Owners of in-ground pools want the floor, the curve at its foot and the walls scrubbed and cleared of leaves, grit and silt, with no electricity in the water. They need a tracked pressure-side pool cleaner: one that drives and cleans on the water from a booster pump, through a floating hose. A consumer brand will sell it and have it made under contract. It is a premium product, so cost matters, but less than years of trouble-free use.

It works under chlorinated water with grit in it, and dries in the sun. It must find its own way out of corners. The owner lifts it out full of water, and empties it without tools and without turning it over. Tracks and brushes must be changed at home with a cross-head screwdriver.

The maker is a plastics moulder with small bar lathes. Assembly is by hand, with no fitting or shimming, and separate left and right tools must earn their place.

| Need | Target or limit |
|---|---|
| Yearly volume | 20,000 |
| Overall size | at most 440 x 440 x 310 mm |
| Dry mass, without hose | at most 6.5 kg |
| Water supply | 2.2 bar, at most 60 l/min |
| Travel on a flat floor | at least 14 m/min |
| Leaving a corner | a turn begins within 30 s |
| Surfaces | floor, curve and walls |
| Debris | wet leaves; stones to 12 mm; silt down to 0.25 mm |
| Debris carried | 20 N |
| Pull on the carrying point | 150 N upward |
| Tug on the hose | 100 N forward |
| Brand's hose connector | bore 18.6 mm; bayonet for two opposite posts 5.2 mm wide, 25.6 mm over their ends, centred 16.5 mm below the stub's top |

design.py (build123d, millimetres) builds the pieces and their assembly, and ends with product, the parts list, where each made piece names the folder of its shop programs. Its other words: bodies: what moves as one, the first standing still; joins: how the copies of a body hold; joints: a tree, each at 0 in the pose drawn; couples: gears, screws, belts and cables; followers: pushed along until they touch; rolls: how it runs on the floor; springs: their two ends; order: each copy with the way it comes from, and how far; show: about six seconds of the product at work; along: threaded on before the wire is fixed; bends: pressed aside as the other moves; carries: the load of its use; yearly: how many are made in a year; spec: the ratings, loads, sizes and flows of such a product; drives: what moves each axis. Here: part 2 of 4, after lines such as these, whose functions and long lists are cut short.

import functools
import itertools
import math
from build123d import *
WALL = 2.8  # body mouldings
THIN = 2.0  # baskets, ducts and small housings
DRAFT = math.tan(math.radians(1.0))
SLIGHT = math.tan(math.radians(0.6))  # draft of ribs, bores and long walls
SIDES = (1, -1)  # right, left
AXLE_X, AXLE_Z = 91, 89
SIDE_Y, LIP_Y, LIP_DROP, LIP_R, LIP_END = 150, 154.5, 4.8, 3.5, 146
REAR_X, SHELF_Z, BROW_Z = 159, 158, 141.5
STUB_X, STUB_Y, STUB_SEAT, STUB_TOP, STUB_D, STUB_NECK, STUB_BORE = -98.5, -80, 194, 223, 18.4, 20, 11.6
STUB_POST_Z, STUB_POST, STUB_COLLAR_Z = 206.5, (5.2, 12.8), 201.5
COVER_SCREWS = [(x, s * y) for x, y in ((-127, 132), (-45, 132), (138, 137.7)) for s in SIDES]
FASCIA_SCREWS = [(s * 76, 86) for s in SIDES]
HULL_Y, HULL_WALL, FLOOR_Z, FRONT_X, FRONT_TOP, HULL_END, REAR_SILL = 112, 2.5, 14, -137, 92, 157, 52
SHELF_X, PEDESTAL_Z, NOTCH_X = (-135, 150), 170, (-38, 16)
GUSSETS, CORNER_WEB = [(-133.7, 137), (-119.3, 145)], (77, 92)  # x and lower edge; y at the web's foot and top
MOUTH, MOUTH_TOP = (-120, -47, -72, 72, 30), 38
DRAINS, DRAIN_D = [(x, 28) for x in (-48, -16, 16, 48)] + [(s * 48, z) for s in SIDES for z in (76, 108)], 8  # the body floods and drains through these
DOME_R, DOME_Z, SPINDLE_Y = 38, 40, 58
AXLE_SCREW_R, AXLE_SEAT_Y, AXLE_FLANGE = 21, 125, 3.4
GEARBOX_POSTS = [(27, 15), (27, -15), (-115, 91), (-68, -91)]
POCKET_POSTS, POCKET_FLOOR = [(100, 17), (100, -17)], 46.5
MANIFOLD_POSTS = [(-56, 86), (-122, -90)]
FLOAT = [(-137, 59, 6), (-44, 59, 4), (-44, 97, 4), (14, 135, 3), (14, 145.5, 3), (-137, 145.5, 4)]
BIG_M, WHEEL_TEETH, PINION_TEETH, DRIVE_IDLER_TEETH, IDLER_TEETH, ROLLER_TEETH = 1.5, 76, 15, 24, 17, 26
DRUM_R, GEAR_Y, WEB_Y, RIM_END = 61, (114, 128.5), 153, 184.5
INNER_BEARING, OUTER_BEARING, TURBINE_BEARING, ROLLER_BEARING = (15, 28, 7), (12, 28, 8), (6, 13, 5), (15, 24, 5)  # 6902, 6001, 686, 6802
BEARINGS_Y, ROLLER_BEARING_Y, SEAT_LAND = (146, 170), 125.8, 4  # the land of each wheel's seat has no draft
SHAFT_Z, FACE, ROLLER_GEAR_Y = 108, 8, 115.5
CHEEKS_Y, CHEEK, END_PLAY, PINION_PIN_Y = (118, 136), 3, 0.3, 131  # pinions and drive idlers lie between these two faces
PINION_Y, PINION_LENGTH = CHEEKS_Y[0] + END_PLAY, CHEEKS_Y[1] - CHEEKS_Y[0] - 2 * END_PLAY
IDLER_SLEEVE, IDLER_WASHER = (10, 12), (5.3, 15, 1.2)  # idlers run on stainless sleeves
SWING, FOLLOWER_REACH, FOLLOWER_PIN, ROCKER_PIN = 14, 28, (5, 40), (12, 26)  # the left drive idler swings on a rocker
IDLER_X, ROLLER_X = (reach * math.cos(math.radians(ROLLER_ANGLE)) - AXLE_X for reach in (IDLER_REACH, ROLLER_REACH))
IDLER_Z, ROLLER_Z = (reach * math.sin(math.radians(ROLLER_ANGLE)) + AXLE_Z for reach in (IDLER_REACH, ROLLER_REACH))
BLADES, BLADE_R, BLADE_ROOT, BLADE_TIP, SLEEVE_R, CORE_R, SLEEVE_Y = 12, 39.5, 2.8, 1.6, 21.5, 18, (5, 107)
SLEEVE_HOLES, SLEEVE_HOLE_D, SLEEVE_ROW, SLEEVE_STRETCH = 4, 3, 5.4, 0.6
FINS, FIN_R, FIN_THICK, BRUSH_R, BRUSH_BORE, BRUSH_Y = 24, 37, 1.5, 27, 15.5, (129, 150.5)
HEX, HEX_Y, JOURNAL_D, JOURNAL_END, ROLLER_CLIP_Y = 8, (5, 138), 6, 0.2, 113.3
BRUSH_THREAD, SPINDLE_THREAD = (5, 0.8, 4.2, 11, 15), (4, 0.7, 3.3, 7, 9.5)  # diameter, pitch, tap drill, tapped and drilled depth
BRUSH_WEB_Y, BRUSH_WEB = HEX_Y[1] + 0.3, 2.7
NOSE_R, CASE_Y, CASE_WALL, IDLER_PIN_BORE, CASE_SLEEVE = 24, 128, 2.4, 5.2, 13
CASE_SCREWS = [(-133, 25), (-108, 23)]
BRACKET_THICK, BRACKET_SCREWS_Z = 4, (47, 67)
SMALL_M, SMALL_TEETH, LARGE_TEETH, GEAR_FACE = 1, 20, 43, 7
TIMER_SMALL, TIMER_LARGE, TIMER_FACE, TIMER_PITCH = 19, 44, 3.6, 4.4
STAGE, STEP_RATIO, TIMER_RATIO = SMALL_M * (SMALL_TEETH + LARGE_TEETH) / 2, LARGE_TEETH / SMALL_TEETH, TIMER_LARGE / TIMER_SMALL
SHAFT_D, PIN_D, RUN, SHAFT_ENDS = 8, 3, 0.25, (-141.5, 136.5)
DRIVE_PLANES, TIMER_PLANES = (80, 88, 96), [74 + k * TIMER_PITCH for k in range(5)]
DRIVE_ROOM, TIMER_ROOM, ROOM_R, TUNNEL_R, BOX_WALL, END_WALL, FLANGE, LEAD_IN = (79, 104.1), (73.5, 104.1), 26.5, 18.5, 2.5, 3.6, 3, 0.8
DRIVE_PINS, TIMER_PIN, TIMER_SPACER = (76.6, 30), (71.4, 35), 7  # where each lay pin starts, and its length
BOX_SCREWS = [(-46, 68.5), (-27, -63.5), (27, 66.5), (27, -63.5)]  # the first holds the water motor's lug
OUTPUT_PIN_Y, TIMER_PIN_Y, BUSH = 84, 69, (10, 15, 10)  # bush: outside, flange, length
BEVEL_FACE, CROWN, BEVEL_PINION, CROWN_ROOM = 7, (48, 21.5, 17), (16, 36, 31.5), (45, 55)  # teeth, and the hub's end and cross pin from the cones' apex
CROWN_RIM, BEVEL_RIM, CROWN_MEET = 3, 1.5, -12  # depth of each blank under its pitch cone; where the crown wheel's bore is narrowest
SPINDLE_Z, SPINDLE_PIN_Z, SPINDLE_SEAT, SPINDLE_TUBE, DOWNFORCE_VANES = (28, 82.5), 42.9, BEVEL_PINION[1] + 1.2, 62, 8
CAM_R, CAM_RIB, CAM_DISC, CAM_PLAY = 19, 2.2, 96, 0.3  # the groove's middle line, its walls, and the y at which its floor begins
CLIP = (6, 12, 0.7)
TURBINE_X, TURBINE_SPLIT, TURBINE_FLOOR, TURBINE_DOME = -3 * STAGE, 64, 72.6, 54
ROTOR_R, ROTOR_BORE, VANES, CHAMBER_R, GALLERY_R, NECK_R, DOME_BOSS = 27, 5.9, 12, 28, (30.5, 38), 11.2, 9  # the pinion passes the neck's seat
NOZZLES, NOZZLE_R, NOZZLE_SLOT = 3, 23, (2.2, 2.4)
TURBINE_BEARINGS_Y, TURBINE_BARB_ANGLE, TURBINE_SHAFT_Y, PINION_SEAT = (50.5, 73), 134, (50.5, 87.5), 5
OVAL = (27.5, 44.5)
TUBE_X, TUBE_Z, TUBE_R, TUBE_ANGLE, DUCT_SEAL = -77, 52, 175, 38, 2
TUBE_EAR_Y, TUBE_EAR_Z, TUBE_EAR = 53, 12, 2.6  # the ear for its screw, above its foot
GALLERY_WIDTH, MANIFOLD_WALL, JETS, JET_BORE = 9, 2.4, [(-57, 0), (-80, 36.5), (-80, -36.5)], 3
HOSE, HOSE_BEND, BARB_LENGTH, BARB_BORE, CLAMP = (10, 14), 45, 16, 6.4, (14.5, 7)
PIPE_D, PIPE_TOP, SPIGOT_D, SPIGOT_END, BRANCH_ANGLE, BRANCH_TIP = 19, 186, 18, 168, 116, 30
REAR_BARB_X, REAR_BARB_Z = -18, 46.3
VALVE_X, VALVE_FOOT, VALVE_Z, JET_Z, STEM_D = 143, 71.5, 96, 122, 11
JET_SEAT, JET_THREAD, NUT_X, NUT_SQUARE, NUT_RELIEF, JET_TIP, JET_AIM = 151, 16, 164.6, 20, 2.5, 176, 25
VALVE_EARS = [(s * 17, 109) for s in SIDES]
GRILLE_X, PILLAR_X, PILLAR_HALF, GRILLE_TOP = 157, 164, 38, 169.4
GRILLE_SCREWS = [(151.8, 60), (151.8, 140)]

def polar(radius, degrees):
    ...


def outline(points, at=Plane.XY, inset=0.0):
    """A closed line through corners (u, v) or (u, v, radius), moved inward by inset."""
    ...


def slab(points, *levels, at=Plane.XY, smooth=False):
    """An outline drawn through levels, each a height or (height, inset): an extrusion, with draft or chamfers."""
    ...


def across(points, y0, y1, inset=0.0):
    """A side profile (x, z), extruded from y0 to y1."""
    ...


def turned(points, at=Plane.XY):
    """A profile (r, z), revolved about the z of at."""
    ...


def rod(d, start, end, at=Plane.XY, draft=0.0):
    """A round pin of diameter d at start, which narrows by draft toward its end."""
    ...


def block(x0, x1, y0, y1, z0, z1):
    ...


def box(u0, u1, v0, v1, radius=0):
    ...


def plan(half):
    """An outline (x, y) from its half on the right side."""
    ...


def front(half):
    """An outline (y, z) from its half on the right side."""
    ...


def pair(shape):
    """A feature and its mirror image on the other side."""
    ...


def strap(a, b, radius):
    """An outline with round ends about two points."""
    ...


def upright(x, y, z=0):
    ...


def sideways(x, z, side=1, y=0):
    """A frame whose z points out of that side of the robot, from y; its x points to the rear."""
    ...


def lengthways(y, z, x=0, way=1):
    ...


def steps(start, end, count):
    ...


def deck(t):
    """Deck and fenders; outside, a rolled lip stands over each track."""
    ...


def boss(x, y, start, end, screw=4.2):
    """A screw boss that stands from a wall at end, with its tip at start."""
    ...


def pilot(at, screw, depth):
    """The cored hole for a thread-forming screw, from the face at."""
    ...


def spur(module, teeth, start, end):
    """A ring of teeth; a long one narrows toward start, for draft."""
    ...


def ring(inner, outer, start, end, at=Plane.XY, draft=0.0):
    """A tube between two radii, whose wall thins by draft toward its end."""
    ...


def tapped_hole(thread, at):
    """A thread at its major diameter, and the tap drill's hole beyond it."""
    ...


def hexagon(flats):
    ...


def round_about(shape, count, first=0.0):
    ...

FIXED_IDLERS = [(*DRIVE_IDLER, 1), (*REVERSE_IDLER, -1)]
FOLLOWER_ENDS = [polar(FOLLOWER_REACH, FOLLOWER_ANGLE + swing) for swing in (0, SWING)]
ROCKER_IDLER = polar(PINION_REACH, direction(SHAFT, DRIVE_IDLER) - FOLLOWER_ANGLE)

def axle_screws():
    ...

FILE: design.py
def make_stub_axle():
    """Stands on three bosses of the chassis; z is the distance from the robot's middle"""
    inner, outer, end, flange = INNER_BEARING[0] / 2, OUTER_BEARING[0] / 2, BEARINGS_Y[1] + OUTER_BEARING[2] - 0.2, AXLE_SEAT_Y + AXLE_FLANGE
    with BuildPart() as axle:
        add(turned([(10.2, AXLE_SEAT_Y), (26.5, AXLE_SEAT_Y), (26.4, flange), (13.5, flange, 2), (9.4, BEARINGS_Y[0] - 1), (9.3, BEARINGS_Y[0]), (inner, BEARINGS_Y[0]), (inner - 0.07, WEB_Y), (inner - 0.3, WEB_Y + 0.5), (inner - 0.5, BEARINGS_Y[1]),
                    (outer, BEARINGS_Y[1]), (outer - 0.07, end - 0.6), (outer - 0.6, end), (2.65, end), (2.45, end - 18), (3.5, end - 18), (3.9, BEARINGS_Y[0]), (6, BEARINGS_Y[0] - 3)]))
        with Locations(*[(x, y, flange) for x, y in axle_screws()]):
            Hole(2.15)  # close holes: the screws set the wheel's mesh
    return axle.part


# ---------------------------------------------------------------- roller; the z of each piece is the distance from the robot's middle

SLEEVE_MID, BRUSH_FOOT = sum(SLEEVE_Y) / 2, ROLLER_BEARING_Y + ROLLER_BEARING[2] + 0.1


def sleeve_holes(d=SLEEVE_HOLE_D, end=SLEEVE_R + 1):
    """A row on each side of the blade along x."""
    return [rod(d, CORE_R - 3, end, lengthways(s * SLEEVE_ROW, z)) for s in SIDES for z in steps(SLEEVE_Y[0] + 20, SLEEVE_Y[1] - 20, SLEEVE_HOLES)]


def make_roller_sleeve():
    with BuildPart() as sleeve:
        with BuildSketch(Plane.XY.offset(SLEEVE_Y[0])) as section:
            Circle(SLEEVE_R)
            with PolarLocations(0, BLADES):
                Polygon((SLEEVE_R - 1, -BLADE_ROOT / 2), (BLADE_R, -BLADE_TIP / 2), (BLADE_R, BLADE_TIP / 2), (SLEEVE_R - 1, BLADE_ROOT / 2), align=None)
            fillet(section.vertices().filter_by(lambda v: math.hypot(v.X, v.Y) < SLEEVE_R + 1), 2)
            Circle(CORE_R - SLEEVE_STRETCH, mode=Mode.SUBTRACT)
            with PolarLocations(CORE_R, 3):
                Rectangle(2.4, 2.6, mode=Mode.SUBTRACT)  # keyways
        extrude(amount=SLEEVE_Y[1] - SLEEVE_Y[0])
        add(sleeve_holes(), mode=Mode.SUBTRACT)
    return sleeve.part


def make_roller_core():
    """A tube with keys, whose middle web holds a hexagon hub"""
    ends, lean = (2.6, HULL_Y - 4.4), SLIGHT * (SLEEVE_MID - 3)
    with BuildPart() as core:
        add(turned([(CORE_R - lean, ends[0]), (CORE_R, SLEEVE_MID), (CORE_R - lean, ends[1]), (CORE_R - 2.6, ends[1]), (CORE_R - 2.6 - lean, SLEEVE_MID + 1.4), (7.4, SLEEVE_MID + 1.4), (7.1, SLEEVE_MID + 20), (0, SLEEVE_MID + 20),
                    (0, SLEEVE_MID - 20), (7.1, SLEEVE_MID - 20), (7.4, SLEEVE_MID - 1.4), (CORE_R - 2.6 - lean, SLEEVE_MID - 1.4), (CORE_R - 2.6, ends[0])]))
        add(round_about(slab(box(CORE_R - 1.5, CORE_R + 1.15, -1.25, 1.25), (ends[0], lean), (SLEEVE_MID, 0), (ends[1], lean)), 3))
        add(slab(hexagon(HEX + 0.1), (SLEEVE_MID - 21, -0.22), (SLEEVE_MID, 0), (SLEEVE_MID + 21, -0.22)), mode=Mode.SUBTRACT)
    return core.part


def make_roller_shaft():
    """Hexagon bar with a journal for the centre bracket, a groove for a clip and an M5 thread for the brush"""
    end = HEX_Y[1]
    with BuildPart() as shaft:
        add(slab(hexagon(HEX), *HEX_Y))
        add(turned([(0, JOURNAL_END), (JOURNAL_D / 2 - 0.4, JOURNAL_END), (JOURNAL_D / 2, JOURNAL_END + 0.4), (JOURNAL_D / 2, HEX_Y[0]), (0, HEX_Y[0])]))
        add(ring(CLIP[0] / 2, HEX, ROLLER_CLIP_Y - 0.05, ROLLER_CLIP_Y + CLIP[2]), mode=Mode.SUBTRACT)
        add(tapped_hole(BRUSH_THREAD, Plane((0, 0, end), z_dir=(0, 0, -1))), mode=Mode.SUBTRACT)
    return shaft.part


def make_roller_gear():
    """Its hub carries the roller's ball bearing"""
    start, seat, end = ROLLER_CLIP_Y + CLIP[2], ROLLER_BEARING[0] / 2, BRUSH_FOOT
    with BuildPart() as gear:
        add(spur(BIG_M, ROLLER_TEETH, ROLLER_GEAR_Y, ROLLER_GEAR_Y + FACE))
        add(ring(8.3, 15, ROLLER_GEAR_Y + FACE + 0.1, ROLLER_GEAR_Y + 3, draft=DRAFT), mode=Mode.SUBTRACT)
        add(turned([(0, start), (8.3, start), (8.4, ROLLER_GEAR_Y + 1), (8.25, ROLLER_BEARING_Y), (seat, ROLLER_BEARING_Y), (seat - 0.05, end - 0.4), (seat - 0.45, end), (0, end)]))
        add(slab(hexagon(HEX + 0.1), (start - 1, -0.03), (ROLLER_GEAR_Y, 0), (end + 1, -0.17)), mode=Mode.SUBTRACT)
    return gear.part


def make_roller_idler():
    """Runs on a stainless sleeve, which the case clamps on a pin of the chassis"""
    end = CASE_Y - CASE_WALL - END_PLAY
    with BuildPart() as idler:
        add(spur(BIG_M, IDLER_TEETH, ROLLER_GEAR_Y, ROLLER_GEAR_Y + FACE))
        add(turned([(0, HULL_Y + END_PLAY), (8.4, HULL_Y + END_PLAY), (8.5, ROLLER_GEAR_Y + 1), (8.4, end), (0, end)]))
        add(bore(IDLER_SLEEVE[1] + 0.15, HULL_Y, ROLLER_GEAR_Y + FACE / 2, end), mode=Mode.SUBTRACT)
    return idler.part


def case_outline():
    """Side view of the roller's end bracket."""
    return [(ROLLER_X - NOSE_R, ROLLER_Z - NOSE_R, NOSE_R), (-99, ROLLER_Z - NOSE_R, 5), (-99, 45), (-140, 73, 3), (-160, 73, 8), (ROLLER_X - NOSE_R, ROLLER_Z + NOSE_R - 7.6, NOSE_R)]


def roller_case():
    seat, lip = ROLLER_BEARING[1] / 2 - 0.04, ROLLER_BEARING_Y + ROLLER_BEARING[2]
    with BuildPart() as case:
        add(slab(case_outline(), (-HULL_Y, 0), (-CASE_Y + 1, 0.3), (-CASE_Y, 1.2), at=Plane.XZ))
        add(slab(case_outline(), (-HULL_Y + 1, 2.1), (-CASE_Y + CASE_WALL, 2.5), at=Plane.XZ), mode=Mode.SUBTRACT)
        add(rod(2 * DRUM_R + 1, HULL_Y - 1, CASE_Y + 1, sideways(-AXLE_X, AXLE_Z), -DRAFT), mode=Mode.SUBTRACT)
        # A spigot in the idler's pin sets the gears' distance, a pad clamps its sleeve, and a boss inside the brush seats the bearing
        add(ring(1.2, IDLER_PIN_BORE / 2 + 0.1, CASE_Y - CASE_WALL + 0.1, CASE_Y - CASE_WALL - 4, sideways(IDLER_X, IDLER_Z), DRAFT))
        add(ring(IDLER_SLEEVE[0] / 2 - 0.6, IDLER_SLEEVE[1] / 2 - 0.1, CASE_Y - CASE_WALL + 0.1, HULL_Y + CASE_SLEEVE, sideways(IDLER_X, IDLER_Z)))
        add(rod(2 * seat + 4.9, CASE_Y - 0.5, lip + 1.6, sideways(ROLLER_X, ROLLER_Z), DRAFT))
        add(turned([(0, CASE_Y - CASE_WALL - 0.5), (seat + 0.9, CASE_Y - CASE_WALL - 0.5), (seat, CASE_Y - CASE_WALL + 0.4), (seat, lip), (seat - 1.4, lip), (seat - 1.4, lip + 2), (0, lip + 2)], sideways(ROLLER_X, ROLLER_Z)), mode=Mode.SUBTRACT)
        add([rod(4.6, CASE_Y - 4, CASE_Y + 1, sideways(x, z)) for x, z in CASE_SCREWS], mode=Mode.SUBTRACT)
    return case.part


def make_right_roller_case():
    return roller_case()


def make_left_roller_case():
    with BuildPart() as case:
        add(roller_case().mirror(Plane.XZ))
    return case.part


def front_wall(z):
    """The outer face of the chassis' front wall, with its draft."""
    return FRONT_X - (FRONT_TOP - z) * SLIGHT


def make_centre_bracket():
    radius = SLEEVE_R + 1.5
    low, high = ROLLER_Z - radius, BRACKET_SCREWS_Z[1] + 7
    side = [(ROLLER_X - radius, low, radius), (front_wall(low), low), (front_wall(high), high), (-158, high, 6), (ROLLER_X - radius, ROLLER_Z + 17, radius)]
    with BuildPart() as bracket:
        add(across(side, -BRACKET_THICK / 2, BRACKET_THICK / 2))
        add(rod(12, -HEX_Y[0] + 0.4, HEX_Y[0] - 0.4, sideways(ROLLER_X, ROLLER_Z)))
        add(rod(JOURNAL_D + RUN, -6, 6, sideways(ROLLER_X, ROLLER_Z)), mode=Mode.SUBTRACT)
        add([rod(8.4, 0.05, 15, lengthways(0, z, front_wall(z), -1)) for z in BRACKET_SCREWS_Z])
        add([pilot(lengthways(0, z, front_wall(z), -1), 4.2, 13) for z in BRACKET_SCREWS_Z], mode=Mode.SUBTRACT)
    return bracket.part


def make_side_brush():
    """Its z starts at the hub's web."""
    start, end = (y - BRUSH_WEB_Y for y in BRUSH_Y)
    fin = slab([(BRUSH_R - 6, start), (FIN_R, start, 1), (FIN_R, end - 6, 4), (BRUSH_R - 2, end - 0.6), (BRUSH_R - 6, end - 0.6)], -FIN_THICK / 2, FIN_THICK / 2, at=Plane.XZ)
    with BuildPart() as brush:
        add(turned([(BRUSH_BORE + 3, start), (BRUSH_BORE + 3.1, 0), (BRUSH_BORE + 3, end - 3), (BRUSH_BORE + 0.2, end - 3), (BRUSH_BORE + 0.2, end, 0.8), (BRUSH_R - 4.5, end, 2), (BRUSH_R - 3, end - 5), (BRUSH_R - 1.5, end - 5.5),
                    (BRUSH_R - 1.5, end - 10), (BRUSH_R + 1, end - 10.5, 1), (BRUSH_R + 1, start + 6, 1), (BRUSH_R - 1.5, start + 5.5), (BRUSH_R - 3.5, start)]))
        add(round_about(fin, FINS))
        add(rod(2 * BRUSH_BORE + 4, end + 1, end - 0.8, draft=0.2), mode=Mode.SUBTRACT)
        add(rod(3, end + 1, end - 2.5, upright(*polar(BRUSH_R - 5.5, 180 / FINS)), DRAFT), mode=Mode.SUBTRACT)
    return brush.part


def make_brush_hub():
    """The stiff cup on which the brush is moulded; its screw sits in the middle of its web, at z = 0."""
    start, end, foot = (y - BRUSH_WEB_Y for y in (*BRUSH_Y, BRUSH_FOOT))
    with BuildPart() as hub:
        add(turned([(0, foot), (8.1, foot), (8.2, 0), (BRUSH_BORE + 0.4, 0), (BRUSH_BORE + 0.6, start), (BRUSH_BORE + 3, start), (BRUSH_BORE + 3.1, 0), (BRUSH_BORE + 3, end - 3), (BRUSH_BORE + 0.2, end - 3), (BRUSH_BORE, BRUSH_WEB), (0, BRUSH_WEB)]))
        add(slab(hexagon(HEX + 0.1), (foot - 0.6, -0.12), (0, 0)), mode=Mode.SUBTRACT)
        add(rod(5.4, -0.3, BRUSH_WEB + 1), mode=Mode.SUBTRACT)
    return hub.part


# ---------------------------------------------------------------- chassis

def hull_inside(z):
    """The inner face of the chassis' side wall, with its draft."""
    return HULL_Y - HULL_WALL - (SHELF_Z - z) * SLIGHT


def under_shelf(y):
    return SHELF_Z - WALL - (SIDE_Y - abs(y)) * SLIGHT


def between_walls(t=0.0):
    return slab(front([(hull_inside(0) + t, 0), (hull_inside(200) + t, 200)]), -260, 260, at=Plane.YZ)


def oval(t, at=Plane.XY):
    return at * Wire([Edge.make_ellipse(OVAL[1] + t, OVAL[0] + t).rotate(Axis.Z, 90)])


def oval_slab(*levels):
    """The vacuum tube's oval at the floor, through levels (height, growth)."""
    return Solid.make_loft([oval(t, upright(TUBE_X, 0, z)) for z, t in levels], ruled=True)


def underside(t):
    """The tub's floor, which turns up at the rear."""
    return across([(-215, FLOOR_Z + t), (128 - t / 2, FLOOR_Z + t, 60 - t), (HULL_END + 9 - t * 1.2, REAR_SILL + 14), (HULL_END + 9, 200), (-215, 200)], -HULL_Y - 60, HULL_Y + 60)


def floor_hollows(t):
    """Suction mouth, turbine domes and hollow posts, all cored from below."""
    x0, x1, y0, y1, radius = MOUTH
    throat_box = box(TUBE_X - OVAL[0] - 1, TUBE_X + OVAL[0] + 1, -OVAL[1] - 1, OVAL[1] + 1, OVAL[0] - 2)
    mouth = Solid.make_loft([outline(box(x0, x1, y0, y1, radius), upright(0, 0, FLOOR_Z - 1), -t * 1.4), outline(throat_box, upright(0, 0, MOUTH_TOP - WALL + t), -t * 1.2)], ruled=True)
    domes = [turned([(0, FLOOR_Z - 1), (DOME_R + 1 + t, FLOOR_Z - 1), (DOME_R + t, DOME_Z + t, 2 + t), (0, DOME_Z + t)], upright(0, s * SPINDLE_Y)) for s in SIDES]
    posts = [turned([(0, FLOOR_Z - 1), (3 + (top - FLOOR_Z) / 40 + t * 0.8, FLOOR_Z - 1), (2.4 + t * 0.8, top - 15 * (1 - t / WALL)), (0, top - 15 * (1 - t / WALL))], upright(x, y)) for x, y, top in chassis_posts()]
    return [mouth, *domes, *posts]


def chassis_posts():
    return [(x, y, top) for spots, top in ((GEARBOX_POSTS, SHAFT_Z - FLANGE), (POCKET_POSTS, POCKET_FLOOR), (MANIFOLD_POSTS, MOUTH_TOP)) for x, y in spots]


def wall_bosses(side):
    """(frame, outer end) of each screw boss on the outside of a side wall."""
    axles = [(sideways(x, AXLE_Z, side) * Pos(*spot), AXLE_SEAT_Y) for x in (-AXLE_X, AXLE_X) for spot in axle_screws()]
    return axles + [(sideways(x, z, side).location, CASE_Y - CASE_WALL) for x, z in CASE_SCREWS]


def front_holes():
    return [rod(4.6, FRONT_X - 5, FRONT_X + 3.6, lengthways(y, z)) for y, z in FASCIA_SCREWS + [(0, z) for z in BRACKET_SCREWS_Z]]


def gusset(x, foot):
    side = slab([(HULL_Y - 1, foot), (SIDE_Y - 4, SHELF_Z - 6), (SIDE_Y - 4, SHELF_Z - 1), (HULL_Y - 1, SHELF_Z - 1)], x - 2, x + 2, at=Plane.YZ)
    return (side & slab([(x - 1.3, HULL_Y - 2), (x + 1.3, HULL_Y - 2), (x + 0.85, SIDE_Y), (x - 0.85, SIDE_Y)], 100, 200)).solid()

def corner_web():
    side = slab([(CORNER_WEB[0], FRONT_TOP - 1), (HULL_Y - 1, FRONT_TOP - 1), (HULL_Y - 1, SHELF_Z), (CORNER_WEB[1], SHELF_Z)], FRONT_X - 1, FRONT_X + 4, at=Plane.YZ)
    return (side & slab(box(FRONT_X, FRONT_X + 2.4, 0, 200), (FRONT_TOP, 0), (SHELF_Z, 0.6))).solid()


def gearbox_notch():
    seat, (ahead, astern) = BUSH[0] / 2 + 2.5, NOTCH_X
    return [(-seat, SHAFT_Z - seat, seat - 0.1), (seat, SHAFT_Z - seat, seat - 0.1), (seat, SHAFT_Z + 2), (astern, SHAFT_Z + 10), (astern, 170), (ahead, 170), (ahead, SHAFT_Z + 4, 4), (-seat - 2, SHAFT_Z + 4), (-seat, SHAFT_Z + 2)]


def make_chassis():
    with BuildPart() as chassis:
        add(underside(0) & block(FRONT_X - 1, HULL_END, -HULL_Y, HULL_Y, 0, SHELF_Z))
        add(across(case_outline(), -HULL_Y, HULL_Y))
        add(underside(WALL) & between_walls(), mode=Mode.SUBTRACT)
        add(between_walls() & block(-260, front_wall(FLOOR_Z), -200, 200, 0, 100), mode=Mode.SUBTRACT)
        add(between_walls() & block(140, 200, -200, 200, REAR_SILL, 100), mode=Mode.SUBTRACT)
        add(across([(front_wall(FLOOR_Z), FLOOR_Z), (2 * FRONT_X + 2.4 - front_wall(FLOOR_Z), FLOOR_Z), (FRONT_X + 2.4, FRONT_TOP), (FRONT_X, FRONT_TOP)], -HULL_Y + 1, HULL_Y - 1))
        # Shelves over the wheels carry the canister, and the top cover on pedestals
        add(pair(slab([(HULL_Y - 1, under_shelf(HULL_Y - 1)), (SIDE_Y - 0.2, under_shelf(SIDE_Y - 0.2)), (SIDE_Y - 0.2, SHELF_Z), (HULL_Y - 1, SHELF_Z)], *SHELF_X, at=Plane.YZ)))
        add([rod(8.6, SHELF_Z - 1, PEDESTAL_Z, upright(x, y), SLIGHT) for x, y in COVER_SCREWS])
        add([rod(4.9, PEDESTAL_Z + 1, SHELF_Z - 5, upright(x, y), SLIGHT) for x, y in COVER_SCREWS], mode=Mode.SUBTRACT)
        add([shape & block(-200, 200, -200, 200, FLOOR_Z + 1, 200) for shape in floor_hollows(WALL)])
        add(floor_hollows(0), mode=Mode.SUBTRACT)
        add([pilot(Plane((x, y, top), z_dir=(0, 0, -1)), 4.2, 16) for x, y, top in chassis_posts()], mode=Mode.SUBTRACT)
        add([oval_slab((MOUTH_TOP - WALL - 1, 0.1), (MOUTH_TOP + 1, 0)), *(rod(17, DOME_Z - 1, DOME_Z + 4, upright(0, s * SPINDLE_Y)) for s in SIDES)], mode=Mode.SUBTRACT)
        # Gussets beside the front pedestals, and webs on the front wall's corners, take the pull of the handle
        add([side for x, foot in GUSSETS for side in pair(gusset(x, foot))])
        add(pair(corner_web()))
        # The gearbox drops in from above, and the bosses of its bushes seat in these notches
        add(pair(slab(gearbox_notch(), (-100, 0), (-160, -0.7), at=Plane.XZ)), mode=Mode.SUBTRACT)
        for x, z, s in FIXED_IDLERS:
            add(rod(IDLER_SLEEVE[0] - 0.05, HULL_Y - 0.5, CHEEKS_Y[1] - 0.4, sideways(x, z, s), SLIGHT))
            add(ring(IDLER_SLEEVE[1] / 2 + 0.6, IDLER_SLEEVE[1] / 2 + 2.6, HULL_Y - 0.5, CHEEKS_Y[0], sideways(x, z, s), SLIGHT))
            add(pilot(sideways(x, z, -s, -CHEEKS_Y[1]), 4.2, CHEEKS_Y[1] - HULL_Y), mode=Mode.SUBTRACT)
        for s in SIDES:
            add([at * rod(8.8, HULL_Y - 0.5, end, draft=SLIGHT) for at, end in wall_bosses(s)])
            add([at * pilot(Plane((0, 0, end), z_dir=(0, 0, -1)), 4.2, end - HULL_Y + 0.8) for at, end in wall_bosses(s)], mode=Mode.SUBTRACT)
            add(ring(IDLER_PIN_BORE / 2, IDLER_SLEEVE[0] / 2 - 0.02, HULL_Y - 0.5, HULL_Y + CASE_SLEEVE - 0.2, sideways(IDLER_X, IDLER_Z, s), SLIGHT))
            add([rod(12, 100, HULL_Y + 1, sideways(ROLLER_X, ROLLER_Z, s)), *(rod(4.6, 100, HULL_Y + 1, sideways(x, z, s)) for x, z in GRILLE_SCREWS)], mode=Mode.SUBTRACT)
            add([rod(DRAIN_D, 100, HULL_Y + 1, sideways(x, z, s)) for x, z in DRAINS], mode=Mode.SUBTRACT)
        add(front_holes(), mode=Mode.SUBTRACT)
    return chassis.part


def foam_float(side):
    """Closed-cell foam under a front fender, pushed over two pedestals; the pair trims the robot to about 4 N in water"""
    with BuildPart() as foam:
        add(slab([(x, side * y, radius) for x, y, radius in FLOAT], (SHELF_Z, 0), (200, 1)) & deck(WALL + 0.6))
        add([rod(8.2, SHELF_Z - 1, 200, upright(x, y), -SLIGHT) for x, y in COVER_SCREWS], mode=Mode.SUBTRACT)
        add(rod(SPIGOT_D + 7, SHELF_Z - 1, 200, upright(STUB_X, STUB_Y), -DRAFT), mode=Mode.SUBTRACT)  # the feed pipe passes the left one
    return foam.part


def make_right_float():
    return foam_float(1)


def make_left_float():
    return foam_float(-1)


# ---------------------------------------------------------------- gearbox; z = 0 is the split, through all its shafts

LAY_PINS = [(-2 * STAGE, 1), (-STAGE, 1), (-STAGE, -1)]


def gear_rooms(t):
    """The upper half of the rooms for reduction, crown wheels and timer, grown by t."""
    rooms = [rod(2 * (TUNNEL_R + t), -TIMER_ROOM[0] - 1.5, DRIVE_ROOM[0] + 1.5, sideways(0, 0))]
    for x, side, room, wall in ((TURBINE_X + 14, 1, DRIVE_ROOM, END_WALL), (-STAGE, -1, TIMER_ROOM, END_WALL), *((0, s, CROWN_ROOM, BOX_WALL) for s in SIDES)):
        radius, end, (y0, y1) = ROOM_R + t, wall * t / BOX_WALL, sorted(side * y for y in room)
        rooms.append(across(box(x - radius, radius, -radius, radius, radius), y0 - 9, y1 + 9) & slab(box(-150, 50, y0 - end, y1 + end), (-1, -SLIGHT), (40, 40 * SLIGHT)))
    return rooms[0].fuse(*rooms[1:]) & block(-200, 200, -200, 200, -0.5 * (t == 0), 60)


def gearbox_flange():
    near, far, left = DRIVE_ROOM[0] - END_WALL, DRIVE_ROOM[1] + END_WALL, -TIMER_ROOM[0] + END_WALL
    return [(33, -far, 4), (33, far, 4), (-121, far, 8), (-121, near, 8), (-52, near), (-52, 62, 5), (-33, 62, 3), (-33, 39, 3), (-24, 34, 3), (-24, -34, 3), (-33, -39, 3), (-33, left), (-74, left, 8), (-74, -far, 8)]


def shaft_seats():
    """(x, diameter, y from, y to) of the half-round seats for the lay pins, the bushes and the water motor's neck."""
    pins = [(x, SHAFT_D + 0.06, *sorted(side * y for y in (start - 0.3, start + length + 0.3))) for (x, side), (start, length) in zip(LAY_PINS, (DRIVE_PINS, DRIVE_PINS, TIMER_PIN))]
    return pins + [(0, BUSH[0], 100, 120), (0, BUSH[0], -120, -100), (TURBINE_X, 2 * NECK_R + 0.1, 70, DRIVE_ROOM[0] + 1)]


def shaft_seat(x, d, y0, y1):
    """Its mouth is chamfered, so that each shaft finds its own way in."""
    mouth = across([(x + u, v) for u, v in front([(d / 2 + LEAD_IN, -0.4), (d / 2 - LEAD_IN, 3 * LEAD_IN - 0.4)])], y0, y1)
    return rod(d, y0, y1, sideways(x, 0)).fuse(mouth).clean()


def follower_slot(t=0.0, end=110):
    return across(strap(*FOLLOWER_ENDS, FOLLOWER_PIN[0] / 2 + 1 + t), -TIMER_ROOM[1] + 1, -end)


def gearbox_half():
    upper, end = block(-200, 200, -200, 200, 0, 60), DRIVE_ROOM[1] + BUSH[2] - 1
    with BuildPart() as half:
        add(gear_rooms(BOX_WALL))
        add(slab(gearbox_flange(), (0, -0.05), (FLANGE, 0)))
        add([rod(BUSH[0] + 5, DRIVE_ROOM[1] + 1, end, sideways(0, 0, s)) & upper for s in SIDES])
        add([gear_rooms(0), *(shaft_seat(*seat) for seat in shaft_seats())], mode=Mode.SUBTRACT)
        add([rod(4.6, -1, FLANGE + 1, upright(x, y)) for x, y in GEARBOX_POSTS], mode=Mode.SUBTRACT)
    return half.part


def make_gearbox_cover():
    with BuildPart() as cover:
        add(gearbox_half())
        add([rod(4.6, -1, FLANGE + 1, upright(x, y)) for x, y in BOX_SCREWS[1:]], mode=Mode.SUBTRACT)
        add(block(-60, BOX_SCREWS[0][0] + 5.5, 55, BOX_SCREWS[0][1] + 5.8, -1, FLANGE + 1), mode=Mode.SUBTRACT)  # room for the water motor's lug
        add(follower_slot(), mode=Mode.SUBTRACT)
    return cover.part


def spindle_well(t, side):
    """The tray's cup round a spindle's bevel pinion, and the reamed tube for its two bushes."""
    tube, at = BUSH[0] / 2, upright(0, side * SPINDLE_Y)
    if t:
        return turned([(0, -10), (10.8 + t, -10), (10.4 + t, -SPINDLE_SEAT - t, 2), (tube + t + 0.3, -SPINDLE_SEAT - t), (tube + t, -SPINDLE_TUBE), (0, -SPINDLE_TUBE)], at)
    return turned([(0, -9), (10.8, -9), (10.4, -SPINDLE_SEAT, 1), (tube, -SPINDLE_SEAT), (tube, -SPINDLE_TUBE - 1), (0, -SPINDLE_TUBE - 1)], at)


def pin_ways(d=SHAFT_D + 0.06):
    """The lay pins are pushed in through the tray's end walls; the cover's blind seats then keep them in."""
    return [rod(d, DRIVE_ROOM[1] + 1, DRIVE_ROOM[1] + END_WALL + 2, sideways(x, 0, side)) for x, side in LAY_PINS]


def make_gearbox_tray():
    with BuildPart() as tray:
        add(gearbox_half().mirror(Plane.XY))
        add([spindle_well(BOX_WALL, s).cut(gear_rooms(0).mirror(Plane.XY)) for s in SIDES])
        add([*(spindle_well(0, s) for s in SIDES), *pin_ways()], mode=Mode.SUBTRACT)
        add([boss(x, y, -11, -1) for x, y in BOX_SCREWS])
        add([pilot(Plane((x, y, 0), z_dir=(0, 0, -1)), 4.2, 12) for x, y in BOX_SCREWS], mode=Mode.SUBTRACT)
    return tray.part


def pin_hole(z, reach=12):
    return rod(PIN_D, -reach, reach, lengthways(0, z))


def bore(d, start, middle, end):
    """A bore that two core pins form, narrowest where they meet."""
    return turned([(0, start - 1), (d / 2 + (middle - start + 1) * SLIGHT, start - 1), (d / 2, middle), (d / 2 + (end - middle + 1) * SLIGHT, end + 1), (0, end + 1)])


def large_wheel(teeth, face):
    """A ring of teeth on a web that is flush with the face z = face."""
    return spur(SMALL_M, teeth, 0, face).cut(ring(6.4, SMALL_M * teeth / 2 - 3.6, -1, face - 2.6, draft=DRAFT))


def step_gear(plane):
    """Wheel and pinion in one; its hub fills the room from wall to wall, so that it needs no spacer."""
    start, end = DRIVE_ROOM[0] + END_PLAY - plane, DRIVE_ROOM[1] - END_PLAY - plane
    with BuildPart() as gear:
        add(large_wheel(LARGE_TEETH, GEAR_FACE))
        add(spur(SMALL_M, SMALL_TEETH, GEAR_FACE, GEAR_FACE + FACE))
        add([rod(12, 0, start, draft=SLIGHT), rod(12, GEAR_FACE + FACE, end, draft=SLIGHT)])
        add(bore(SHAFT_D + 0.15, start, GEAR_FACE, end), mode=Mode.SUBTRACT)
    return gear.part


def make_first_gear():
    return step_gear(DRIVE_PLANES[0])


def make_second_gear():
    return step_gear(DRIVE_PLANES[1])


def make_output_gear():
    start = DRIVE_PLANES[0] - DRIVE_PLANES[2]
    with BuildPart() as gear:
        add(large_wheel(LARGE_TEETH, GEAR_FACE))
        add(rod(12.6, 0, start, draft=SLIGHT))
        add([bore(SHAFT_D + 0.04, start, start / 2, GEAR_FACE), pin_hole(OUTPUT_PIN_Y - DRIVE_PLANES[2])], mode=Mode.SUBTRACT)
    return gear.part


def make_timer_pinion():
    pin, end = TIMER_PIN_Y - TIMER_PLANES[0], TIMER_PITCH - 0.1
    with BuildPart() as pinion:
        add(spur(SMALL_M, TIMER_SMALL, -0.3, TIMER_FACE))
        add([rod(12.2, -0.3, pin - 4, draft=SLIGHT), rod(11.6, TIMER_FACE, end)])
        add([bore(SHAFT_D + 0.04, pin - 4, -0.3, end), pin_hole(pin)], mode=Mode.SUBTRACT)
    return pinion.part


def make_timer_gear():
    """Two run on the timer pin and two on the cross shaft, each driving the next."""
    teeth_end, end = TIMER_PITCH + TIMER_FACE, 2 * TIMER_PITCH - 0.1
    with BuildPart() as gear:
        add(large_wheel(TIMER_LARGE, TIMER_FACE))
        add(spur(SMALL_M, TIMER_SMALL, TIMER_FACE, teeth_end))
        add(rod(11.6, teeth_end, end))
        add(bore(SHAFT_D + 0.15, 0, TIMER_FACE, end), mode=Mode.SUBTRACT)
    return gear.part


def cam_line():
    """The groove's middle line: a circle with one flat, which lets the rocker swing by its whole angle."""
    flat, start = math.dist(FOLLOWER_ENDS[1], (-STAGE, 0)), 64
    step, (x, y) = (360 - 2 * start) / 4, polar(CAM_R, start)
    corner = y - (flat - x) / math.tan(math.radians(start))
    return [(flat, -corner, 5.5), (flat, corner, 5.5), *((*polar(CAM_R / math.cos(math.radians(step / 2)), start + (k + 0.5) * step), CAM_R) for k in range(4))]


def make_steering_cam():
    """Once in 26 seconds its groove swings the rocker: the left track runs backward for 5 seconds, and the robot turns on the spot"""
    disc, end, half = CAM_DISC - TIMER_PLANES[4], TIMER_ROOM[1] - END_PLAY - TIMER_PLANES[4], (FOLLOWER_PIN[0] + CAM_PLAY) / 2
    floor, top, lean = disc + CAM_RIB, end - 0.2, 0.06
    with BuildPart() as cam:
        add(spur(SMALL_M, TIMER_LARGE, 0, disc).cut(ring(6.4, SMALL_M * TIMER_LARGE / 2 - 3.6, -1, disc + 1, draft=DRAFT)))
        add([rod(2 * (CAM_R + half + CAM_RIB) + 0.4, disc, floor), rod(11.8, floor, end, draft=SLIGHT)])
        for inset in (-half - CAM_RIB, half):
            add(slab(cam_line(), (floor, inset), (top, inset + lean)).cut(slab(cam_line(), (floor, inset + CAM_RIB), (top, inset + CAM_RIB - lean))))
        add(bore(SHAFT_D + 0.1, 0, disc, end), mode=Mode.SUBTRACT)
    return cam.part


def bevel_spot(teeth, mate, height, share=1.0):
    """(r, z) at that height above a bevel gear's pitch cone, and that share of the way from the apex, at z = 0, to the heel."""
    slant = math.atan2(teeth, mate)
    return (SMALL_M * teeth / 2 + height * math.cos(slant)) * share, (height * math.sin(slant) - SMALL_M * mate / 2) * share


BEVEL_TOE = 1 - 2 * BEVEL_FACE / SMALL_M / math.hypot(CROWN[0], BEVEL_PINION[0])


def bevel_gear(size, mate, rim):
    """Teeth on a hub with a cross hole; rim is the depth of the blank under the pitch cone."""
    teeth, back, pin = size
    spot, virtual = functools.partial(bevel_spot, teeth, mate), SMALL_M * teeth / 2 / math.cos(math.atan2(teeth, mate))
    base = virtual * math.cos(math.radians(20))
    involute = lambda r: math.tan(math.acos(min(base / r, 1))) - math.acos(min(base / r, 1))
    half_gap = lambda height: (virtual + height) * ((math.pi / 2 + 0.24) * SMALL_M / 2 / virtual - involute(virtual) + involute(virtual + height))
    sections = []
    for share in (1.1, BEVEL_TOE - 0.1):
        flanks = [[Vector(spot(h, share)[0], s * half_gap(h) * share, spot(h, share)[1]) for h in (-1.25 * SMALL_M, 0, 1.1 * SMALL_M)] for s in SIDES]
        sections.append(Wire([Edge.make_three_point_arc(*flanks[0]), Edge.make_line(flanks[0][2], flanks[1][2]), Edge.make_three_point_arc(*flanks[1][::-1]), Edge.make_line(flanks[1][0], flanks[0][0])]))
    heel, dish = spot(-rim), spot(-rim, BEVEL_TOE)
    blank = turned([(0, -back), (6.3, -back), (6.42, heel[1]), heel, spot(SMALL_M), spot(SMALL_M, BEVEL_TOE), dish, (0, dish[1])])
    return blank.cut(*round_about(Solid.make_loft(sections, ruled=True), teeth, 180 / teeth), pin_hole(-pin))


def make_crown_wheel():
    with BuildPart() as wheel:
        add(bevel_gear(CROWN, BEVEL_PINION[0], CROWN_RIM))
        add(bore(SHAFT_D + 0.04, -CROWN[1], CROWN_MEET, -7), mode=Mode.SUBTRACT)
    return wheel.part


def make_bevel_pinion():
    """Sits on the spindle's end, which it turns three times as fast as the cross shaft."""
    seat = SPINDLE_Z[1] - SHAFT_Z
    with BuildPart() as pinion:
        add(bevel_gear(BEVEL_PINION, CROWN[0], BEVEL_RIM))
        add([rod(SHAFT_D + 0.04, seat, -BEVEL_PINION[1] - 1, draft=-SLIGHT), rod(4.8, seat - 1, -16, draft=SLIGHT)], mode=Mode.SUBTRACT)
    return pinion.part


def make_drive_pinion():
    with BuildPart() as pinion:
        add(spur(BIG_M, PINION_TEETH, 0, FACE))
        add(ring(5.8, 7.1, -1, FACE - 3, draft=SLIGHT), mode=Mode.SUBTRACT)
        add(rod(12.8, FACE, PINION_LENGTH, draft=SLIGHT))
        add([bore(SHAFT_D + 0.04, 0, FACE, PINION_LENGTH), pin_hole(PINION_PIN_Y - PINION_Y)], mode=Mode.SUBTRACT)
    return pinion.part


def make_drive_idler():
    """One for each front wheel, and a third that reverses the left track."""
    with BuildPart() as idler:
        add(spur(BIG_M, DRIVE_IDLER_TEETH, 0, FACE))
        add(rod(BIG_M * DRIVE_IDLER_TEETH - 9, FACE + 1, 2.8, draft=DRAFT), mode=Mode.SUBTRACT)
        add(rod(17.4, 1, PINION_LENGTH, draft=SLIGHT))
        add(bore(IDLER_SLEEVE[1] + 0.15, 0, FACE, PINION_LENGTH), mode=Mode.SUBTRACT)
    return idler.part


ROCKER_Y = (CHEEKS_Y[0] - CHEEK - 1.5, CHEEKS_Y[1] + CHEEK + 1.5)
ROCKER_BRIDGE = FOLLOWER_REACH - 5.4
ROCKER_BORES = [((0, 0), SHAFT_D + 0.1), (ROCKER_IDLER, ROCKER_PIN[0] - 0.1), ((FOLLOWER_REACH, 0), FOLLOWER_PIN[0] - 0.1)]


def rocker_gap(t=0.0):
    inner, outer = CHEEKS_Y
    return across([(-20, inner - 0.3), (ROCKER_BRIDGE, inner + 0.1), (ROCKER_BRIDGE, outer - 0.1), (-20, outer + 0.3)], -60, 60, -t)


def make_rocker():
    """Two cheeks that straddle the left pinion and its idler, joined round the follower pin on its x"""
    (inner, outer), middle, lean = CHEEKS_Y, sum(CHEEKS_Y) / 2, 14 * SLIGHT
    levels = [(inner - CHEEK, lean), (middle, 0), (outer + CHEEK, lean)]
    with BuildPart() as rocker:
        add([slab(strap((0, 0), ROCKER_IDLER, 9.4), *levels), slab(strap((0, 0), (FOLLOWER_REACH, 0), 5.8), *levels), slab([(0, 0), (FOLLOWER_REACH - 8, 0), ROCKER_IDLER], *levels)])
        add([rod(d + 5.6, start, end, upright(*spot)) for spot, d in ROCKER_BORES for start, end in ((ROCKER_Y[0], inner - 1), (outer + 1, ROCKER_Y[1]))])
        add([rocker_gap(), *(rod(d, 100, 150, upright(*spot)) for spot, d in ROCKER_BORES)], mode=Mode.SUBTRACT)
    return rocker.part


def cross_pins():
    """Where the cross shaft is drilled, along y."""
    crown = SPINDLE_Y - CROWN[2]
    return [OUTPUT_PIN_Y, crown, -crown, -TIMER_PIN_Y, PINION_PIN_Y, -PINION_PIN_Y]


def make_cross_shaft():
    start, end, radius = *SHAFT_ENDS, SHAFT_D / 2
    with BuildPart() as shaft:
        add(turned([(0, start), (radius - 0.5, start), (radius, start + 0.5), (radius, end - 0.5), (radius - 0.5, end), (0, end)]))
        add([pin_hole(y) for y in cross_pins()], mode=Mode.SUBTRACT)
    return shaft.part


def make_spindle():
    with BuildPart() as spindle:
        add(rod(SHAFT_D, *SPINDLE_Z))
        chamfer(spindle.edges().filter_by(GeomType.CIRCLE), 0.5)
        add([pin_hole(SHAFT_Z - BEVEL_PINION[2]), pin_hole(SPINDLE_PIN_Z), tapped_hole(SPINDLE_THREAD, upright(0, 0, SPINDLE_Z[0]))], mode=Mode.SUBTRACT)
    return spindle.part


def make_downforce_turbine():
    """Its radial vanes, which work either way round and end above the belly, spin the water in the dome at 456 rpm. The pressure falls by 750 Pa on average, which draws the robot
    down with 2.9 N, or about 2 N after leakage; it takes 1.6 W, rising with the cube of the speed, and so also steadies the water motor"""
    top, disc, seat = SPINDLE_PIN_Z + PIN_D / 2 + 0.3, DOME_Z - 5, SPINDLE_Z[0]
    with BuildPart() as turbine:
        add(turned([(2.2, seat - 3), (7, seat - 3), (7.3, disc), (DOME_R - 2.5, disc), (DOME_R - 2.5, disc + 2.4), (7.9, disc + 2.4), (7.8, top), (4.2, top), (4.02, seat), (2.2, seat)]))
        add(round_about(slab(box(6.4, DOME_R - 3, -1.1, 1.1), (disc + 0.5, 0), (FLOOR_Z + 1, 0.25)), DOWNFORCE_VANES))
        add(slab(box(-6.4, 6.4, -1.55, 1.55), SPINDLE_PIN_Z - PIN_D / 2 - 0.1, top + 1), mode=Mode.SUBTRACT)
    return turbine.part


# ---------------------------------------------------------------- water motor; z is the distance from the robot's middle

def barb(tip, root, at=Plane.XY):
    """A hose tail with a bead, from its tip to where it grows out of a wall."""
    way, radius = math.copysign(1, root - tip), HOSE[0] / 2
    return turned([(0, tip), (radius - 0.6, tip), (radius + 0.15, tip + 2.5 * way), (radius + 0.05, tip + 3.5 * way), (radius + 0.05 + abs(root - tip) * SLIGHT, root), (0, root)], at)


TURBINE_BARB = polar(sum(GALLERY_R) / 2, TURBINE_BARB_ANGLE)
TURBINE_BARB_TIP, ROTOR_MIDDLE, BRANCH_Z = TURBINE_DOME - BARB_LENGTH - 1, TURBINE_SPLIT + 1, SHAFT_Z - TURBINE_BARB[1]


def make_turbine_housing():
    """A ring gallery feeds three tangential nozzles."""
    split, floor, back, seat = TURBINE_SPLIT, TURBINE_FLOOR, DRIVE_ROOM[0] - END_WALL - 0.2, TURBINE_BEARING[1] / 2
    (inner, outer), lug = GALLERY_R, (BOX_SCREWS[0][0] - TURBINE_X, BOX_SCREWS[0][1])
    with BuildPart() as housing:
        add(turned([(CHAMBER_R, split), (inner, split), (inner + 0.15, floor), (outer - 0.15, floor), (outer, split), (outer + 2.5, split), (outer + 2.3, back, 1.5), (NECK_R + 0.04, back), (NECK_R, DRIVE_ROOM[0] - 0.4), (NECK_R - 0.4, DRIVE_ROOM[0]),
                    (4.9, DRIVE_ROOM[0]), (5, TURBINE_BEARINGS_Y[1] + TURBINE_BEARING[2]), (seat - 0.04, TURBINE_BEARINGS_Y[1] + TURBINE_BEARING[2]), (seat + 0.01, floor + 0.4), (seat + 0.4, floor), (CHAMBER_R - 0.15, floor)]))
        add(ring(seat + 1.7, NECK_R - 1.7, DRIVE_ROOM[0] + 1, back, draft=DRAFT), mode=Mode.SUBTRACT)
        add(round_about(block(NOZZLE_R - NOZZLE_SLOT[0] / 2, NOZZLE_R + NOZZLE_SLOT[0] / 2, -24, -8, split - 1, split + NOZZLE_SLOT[1]), NOZZLES), mode=Mode.SUBTRACT)
        add(slab(box(outer + 1, lug[0] + 5, -FLANGE, 0), (split, -0.04), (back - 1.6, 0.05)))
        add(rod(4.6, -1, 10, Plane((lug[0], 0, lug[1]), z_dir=(0, -1, 0))), mode=Mode.SUBTRACT)
    return housing.part


def make_turbine_cover():
    """Closes the gallery; each jet's spent water leaves by its own window."""
    split, dome, seat, bearing = TURBINE_SPLIT, TURBINE_DOME, TURBINE_BEARING[1] / 2, TURBINE_BEARINGS_Y[0]
    window = slab([(*polar(14.5, 68), 2), (*polar(27, 70), 2), (*polar(28, 40), 20), (*polar(27, 12), 2), (*polar(14.5, 14), 2)], dome - 1, dome + 3) & rod(2 * CHAMBER_R - 3, dome - 1, dome + 3)
    with BuildPart() as cover:
        add(turned([(0, bearing - 2.6), (DOME_BOSS - 0.2, bearing - 2.6), (DOME_BOSS, dome), (CHAMBER_R + 2.2, dome, 1.5), (CHAMBER_R + 2.5, split - 2.6), (GALLERY_R[1] + 2.5, split - 2.6), (GALLERY_R[1] + 2.5, split), (CHAMBER_R, split),
                    (CHAMBER_R - 0.2, dome + 2.4), (seat + 0.4, dome + 2.4), (seat + 0.01, dome + 2), (seat - 0.04, bearing), (5, bearing), (4.9, bearing - 0.6), (0, bearing - 0.6)]))
        add(round_about(window, NOZZLES), mode=Mode.SUBTRACT)
        add(ring(GALLERY_R[0] + 0.08, GALLERY_R[0] + 1.1, split - 0.5, split + 0.8).cut(*round_about(block(17, 27, -27, -12, split - 2, split + 2), NOZZLES)))  # centres it for welding, clear of the nozzles
        add(barb(TURBINE_BARB_TIP, split - 1, upright(*TURBINE_BARB)))
        add(rod(BARB_BORE + 0.4, split + 1, TURBINE_BARB_TIP - 1, upright(*TURBINE_BARB), SLIGHT), mode=Mode.SUBTRACT)
    return cover.part


def make_turbine_rotor():
    start, web = TURBINE_DOME + 3.4, TURBINE_FLOOR - 3.4
    vane = slab([(12, -0.9), (20, 1.6, 9), (ROTOR_R - 0.4, -1.2), (ROTOR_R - 0.2, 0.6), (20, 3.4, 11), (12, 0.9)], (web + 0.5, 0), (start, 0.22))
    with BuildPart() as rotor:
        add(turned([(0, start), (5.6, start), (5.8, web, 1), (ROTOR_R, web), (ROTOR_R, web + 2.4), (4.4, web + 2.4), (4.1, TURBINE_BEARINGS_Y[1] - 0.1), (0, TURBINE_BEARINGS_Y[1] - 0.1)]))
        add(round_about(vane, VANES))
        add(rod(ROTOR_BORE, start - 1, TURBINE_BEARINGS_Y[1]), mode=Mode.SUBTRACT)
    return rotor.part


def make_turbine_shaft():
    """Rotor and pinion are pressed onto its two knurls."""
    (start, end), step, large, small = TURBINE_SHAFT_Y, DRIVE_PLANES[0] - 0.5, TURBINE_BEARING[0] / 2, PINION_SEAT / 2
    with BuildPart() as shaft:
        add(turned([(0, start), (large - 0.4, start), (large, start + 0.4), (large, step), (small, step), (small, end - 0.4), (small - 0.4, end), (0, end)]))
    return shaft.part


def make_turbine_pinion():
    with BuildPart() as pinion:
        add(spur(SMALL_M, SMALL_TEETH, -0.5, FACE - 0.5))
        add([rod(PINION_SEAT - 0.06, -1, FACE), ring(5, 6.8, -1, FACE - 3.2, draft=DRAFT)], mode=Mode.SUBTRACT)
    return pinion.part


# ---------------------------------------------------------------- plumbing

GALLERY_FLOOR = MOUTH_TOP + MANIFOLD_WALL


def gallery(t, low, high):
    """The ring round the mouth, with a lobe under each jet and an arm to the feed pipe, grown by t"""
    lean = (high - low) * DRAFT
    band = oval_slab((low, MANIFOLD_WALL + GALLERY_WIDTH + t), (high, MANIFOLD_WALL + GALLERY_WIDTH + t - lean)).cut(oval_slab((low, MANIFOLD_WALL - t), (high, MANIFOLD_WALL - t + lean)))
    lobes = [strap((x, y), tuple(Vector(x, y) + Vector(x - TUBE_X, y).normalized() * 11)[:2], 4.6) for x, y in JETS]
    arm = strap((STUB_X, STUB_Y), (TUBE_X - 12, -55), 9.6)
    return band.fuse(*(slab(points, (low, -t), (high, lean - t)) for points in (*lobes, arm))).clean()


def make_jet_manifold():
    """Shares the feed between the three venturi jets and the rear pipe"""
    feed, rear = upright(STUB_X, STUB_Y), lengthways(0, REAR_BARB_Z)
    with BuildPart() as manifold:
        add(gallery(MANIFOLD_WALL, GALLERY_FLOOR, TUBE_Z))
        add(oval_slab((TUBE_Z - 1, THIN + 2.6), (TUBE_Z + 5, THIN + 2.4)).cut(oval_slab((TUBE_Z - 1, THIN + 0.1), (TUBE_Z + 5, THIN + 0.3))))
        add(ring(PIPE_D / 2 + 0.02, PIPE_D / 2 + 2.2, TUBE_Z - 1, TUBE_Z + 9, feed, SLIGHT))
        add(barb(REAR_BARB_X, TUBE_X + OVAL[0] + GALLERY_WIDTH + 3, rear))
        add(gallery(0, GALLERY_FLOOR - 1, TUBE_Z - MANIFOLD_WALL), mode=Mode.SUBTRACT)
        add([rod(14, TUBE_Z - 4, TUBE_Z + 1, feed), rod(BARB_BORE, REAR_BARB_X + 1, TUBE_X + OVAL[0] + GALLERY_WIDTH, rear, SLIGHT)], mode=Mode.SUBTRACT)
        add([rod(6.6, TUBE_Z - 4, TUBE_Z + 1, upright(x, y)) for x, y in JETS], mode=Mode.SUBTRACT)
        add(boss(TUBE_X, -TUBE_EAR_Y, TUBE_Z + TUBE_EAR_Z, TUBE_Z - 1))
        add(pilot(Plane((TUBE_X, -TUBE_EAR_Y, TUBE_Z + TUBE_EAR_Z), z_dir=(0, 0, -1)), 4.2, TUBE_EAR_Z - 0.2), mode=Mode.SUBTRACT)
    return manifold.part


def make_manifold_floor():
    """Welded under the manifold; its two ears are screwed to the chassis"""
    with BuildPart() as floor:
        add(gallery(MANIFOLD_WALL + 0.05, MOUTH_TOP, GALLERY_FLOOR))
        add(gallery(-0.1, GALLERY_FLOOR - 0.5, GALLERY_FLOOR + 0.7))  # a step that locates it for welding
        add([slab(strap(post, root, 5.5), MOUTH_TOP, GALLERY_FLOOR) for post, root in zip(MANIFOLD_POSTS, ((TUBE_X + 10, 50), (STUB_X, STUB_Y)))])
        add([rod(4.6, MOUTH_TOP - 1, GALLERY_FLOOR + 1, upright(x, y)) for x, y in MANIFOLD_POSTS], mode=Mode.SUBTRACT)
    return floor.part


def make_venturi_jet():
    """Cemented into the manifold, it blows up the vacuum tube"""
    with BuildPart() as jet:
        add(turned([(2.2, -3.6), (3, -3.6), (3.25, -3), (3.25, 0), (4.2, 0), (4.1, 2), (2.7, 12), (JET_BORE / 2, 12), (JET_BORE / 2 + 0.05, 9), (2.1, 3)]))
    return jet.part

def make_feed_pipe():
    """From the inlet stub down to the manifold, with a branch along x to the water motor"""
    socket, radius = SPIGOT_D / 2 + 0.08, PIPE_D / 2
    with BuildPart() as pipe:
        add(turned([(7.1, TUBE_Z), (radius - 0.5, TUBE_Z), (radius, TUBE_Z + 0.5), (radius, SPIGOT_END - 7), (socket + 2.5, SPIGOT_END - 2), (socket + 2.5, PIPE_TOP), (socket + 0.9, PIPE_TOP), (socket + 0.16, PIPE_TOP - 1.6),
                    (socket, SPIGOT_END - 1), (7, SPIGOT_END - 2.5), (6.45, 110)]))
        add(barb(BRANCH_TIP, radius - 2, lengthways(0, BRANCH_Z)))
        add(rod(BARB_BORE + 0.4, BRANCH_TIP + 1, 4, lengthways(0, BRANCH_Z), SLIGHT), mode=Mode.SUBTRACT)
    return pipe.part


STUB_CLIP_Z, STUB_SEALS = STUB_SEAT - WALL - 1.2, (SPIGOT_END + 5, STUB_TOP - 4.6)


def make_inlet_stub():
    body, neck, spigot, (low, high) = STUB_D / 2, STUB_NECK / 2, SPIGOT_D / 2, STUB_SEALS
    with BuildPart() as stub:
        add(turned([(STUB_BORE / 2 + 0.3, SPIGOT_END), (spigot - 0.8, SPIGOT_END), (spigot, SPIGOT_END + 1.4), (spigot, low - 1.3), (7.5, low - 1.3), (7.5, low + 1.3), (spigot, low + 1.3), (spigot, PIPE_TOP + 1), (neck, PIPE_TOP + 2),
                    (neck, STUB_CLIP_Z - 0.1), (neck - 0.5, STUB_CLIP_Z - 0.1), (neck - 0.5, STUB_CLIP_Z + 1.2), (neck, STUB_CLIP_Z + 1.2), (neck, STUB_SEAT), (14, STUB_SEAT + 0.12), (13.8, STUB_SEAT + 1.1), (neck, STUB_SEAT + 3.4), (neck, STUB_COLLAR_Z - 0.4),
                    (body, STUB_COLLAR_Z), (body, high - 1.4), (body - 1.45, high - 1.4), (body - 1.45, high + 1.4), (body, high + 1.4), (body, STUB_TOP, 0.8), (STUB_BORE / 2 + 0.3, STUB_TOP), (STUB_BORE / 2, STUB_SEAT)]))
        add(block(-10.5, -9, -5, 5, PIPE_TOP, STUB_SEAT), mode=Mode.SUBTRACT)
        add([slab(box(-STUB_POST[0] / 2, STUB_POST[0] / 2, -STUB_POST[0] / 2, STUB_POST[0] / 2, 2), body - 1.5, STUB_POST[1] - 0.6, (STUB_POST[1], 0.6), at=sideways(0, STUB_POST_Z, s)) for s in SIDES])
    return stub.part


def elbow(radius, angle):
    """Half of a bent oval tube about y, symmetric about x, so that two make the whole."""
    section = Face(oval(THIN), [oval(0)]) & Face(outline(box(-60, 60, 0, 60)))
    return Solid.revolve(section.faces()[0].translate((-radius, 0, 0)), angle, Axis.Y).rotate(Axis.Y, -angle / 2)


def make_vacuum_tube_half():
    """The tube stands in the manifold's socket, held by one screw through the left half's ear, and comes out to free the gearbox"""
    end, y = Rot(0, TUBE_ANGLE / 2, 0) * Pos(-TUBE_R, 0, -TUBE_EAR_Z), TUBE_EAR_Y
    ear = slab(box(-5.5, 5.5, -TUBE_EAR - 0.09, 0.09), (-OVAL[1] - 0.2, 0), (-y - 6, 0.15), at=Plane.XZ)
    with BuildPart() as half:
        add(elbow(TUBE_R, TUBE_ANGLE))
        add(end * ear.cut(slab([(-2.3, y - 2.3, 2.2), (2.3, y - 2.3, 2.2), (2.45, y + 7), (-2.45, y + 7)], -5, 1)))
    return half.part


def tube_top(along=0.0):
    x, z = polar(TUBE_R, 180 - TUBE_ANGLE)
    return Plane((TUBE_X + TUBE_R + x, 0, TUBE_Z + z)).rotated((0, TUBE_ANGLE, 0)).offset(along)


def make_duct_seal():
    """Foam ring on the vacuum tube, on which the canister's duct lands"""
    with BuildPart() as seal:
        with BuildSketch():
            Ellipse(OVAL[0] + THIN + 1, OVAL[1] + THIN + 1)
            Ellipse(OVAL[0] - 1, OVAL[1] - 1, mode=Mode.SUBTRACT)
        extrude(amount=DUCT_SEAL + 1)
    return seal.part


def valve_bores():
    stem = turned([(0, VALVE_X - 7), (STEM_D / 2 + 0.06, VALVE_X - 7), (STEM_D / 2 + 0.12, VALVE_X + 5), (STEM_D / 2 + 0.3, PILLAR_X), (0, PILLAR_X)], lengthways(0, VALVE_Z))
    jet = turned([(0, VALVE_X - 4), (3.9, VALVE_X - 4), (4.05, JET_SEAT), (7.05, JET_SEAT), (7.25, PILLAR_X + 1), (0, PILLAR_X + 1)], lengthways(0, JET_Z))
    return [stem, jet, *(rod(3.9, 140, 160, lengthways(y, z)) for y, z in VALVE_EARS)]


VALVE_FACE, EAR_X = PILLAR_X - WALL - 0.5, 151


def valve_blank():
    parts = [barb(VALVE_FOOT, VALVE_FOOT + BARB_LENGTH + 2, upright(VALVE_X, 0)), rod(11.4, VALVE_FOOT + BARB_LENGTH + 1, JET_Z, upright(VALVE_X, 0)), rod(STEM_D + 5, VALVE_X - 9.4, VALVE_FACE, lengthways(0, VALVE_Z)),
             turned([(0, VALVE_X - 6.4), (6.3, VALVE_X - 6.4), (6.3, JET_SEAT - 2.2), (8.4, JET_SEAT - 2.2), (10.3, JET_SEAT + 2.5), (10.3, PILLAR_X), (0, PILLAR_X)], lengthways(0, JET_Z))]
    (y, z), lean = VALVE_EARS[0], VALVE_EARS[0][0] * SLIGHT
    ears = slab(front([(0, VALVE_Z + 5), (y + 5, z - 4.2, 3), (y + 5, z + 4.2, 3), (0, z + 4.6)]), EAR_X - 4, EAR_X + 1, at=Plane.YZ)
    ears &= slab(plan([(EAR_X - 2.6 - lean, 0, 0.3), (EAR_X - 2.6 + lean, 2 * y), (EAR_X - lean, 2 * y), (EAR_X + lean, 0, 0.3)]), 90, 130)
    return parts[0].fuse(*parts[1:], ears).cut(*valve_bores(), riser_bore()).clean()


def riser_bore(t=0.0):
    return rod(BARB_BORE + 0.8 + t, VALVE_FOOT - 1, JET_Z, upright(VALVE_X, 0), SLIGHT)


def make_valve_block():
    """Behind the rear pillar: the flow valve, and over it the tapped socket of the thrust jet"""
    with BuildPart() as valve:
        add(valve_blank())
        add(rod(JET_THREAD, JET_SEAT + 4.5, PILLAR_X + 1, lengthways(0, JET_Z)), mode=Mode.SUBTRACT)
    return valve.part


STEM_SEAL_X = VALVE_X + 10
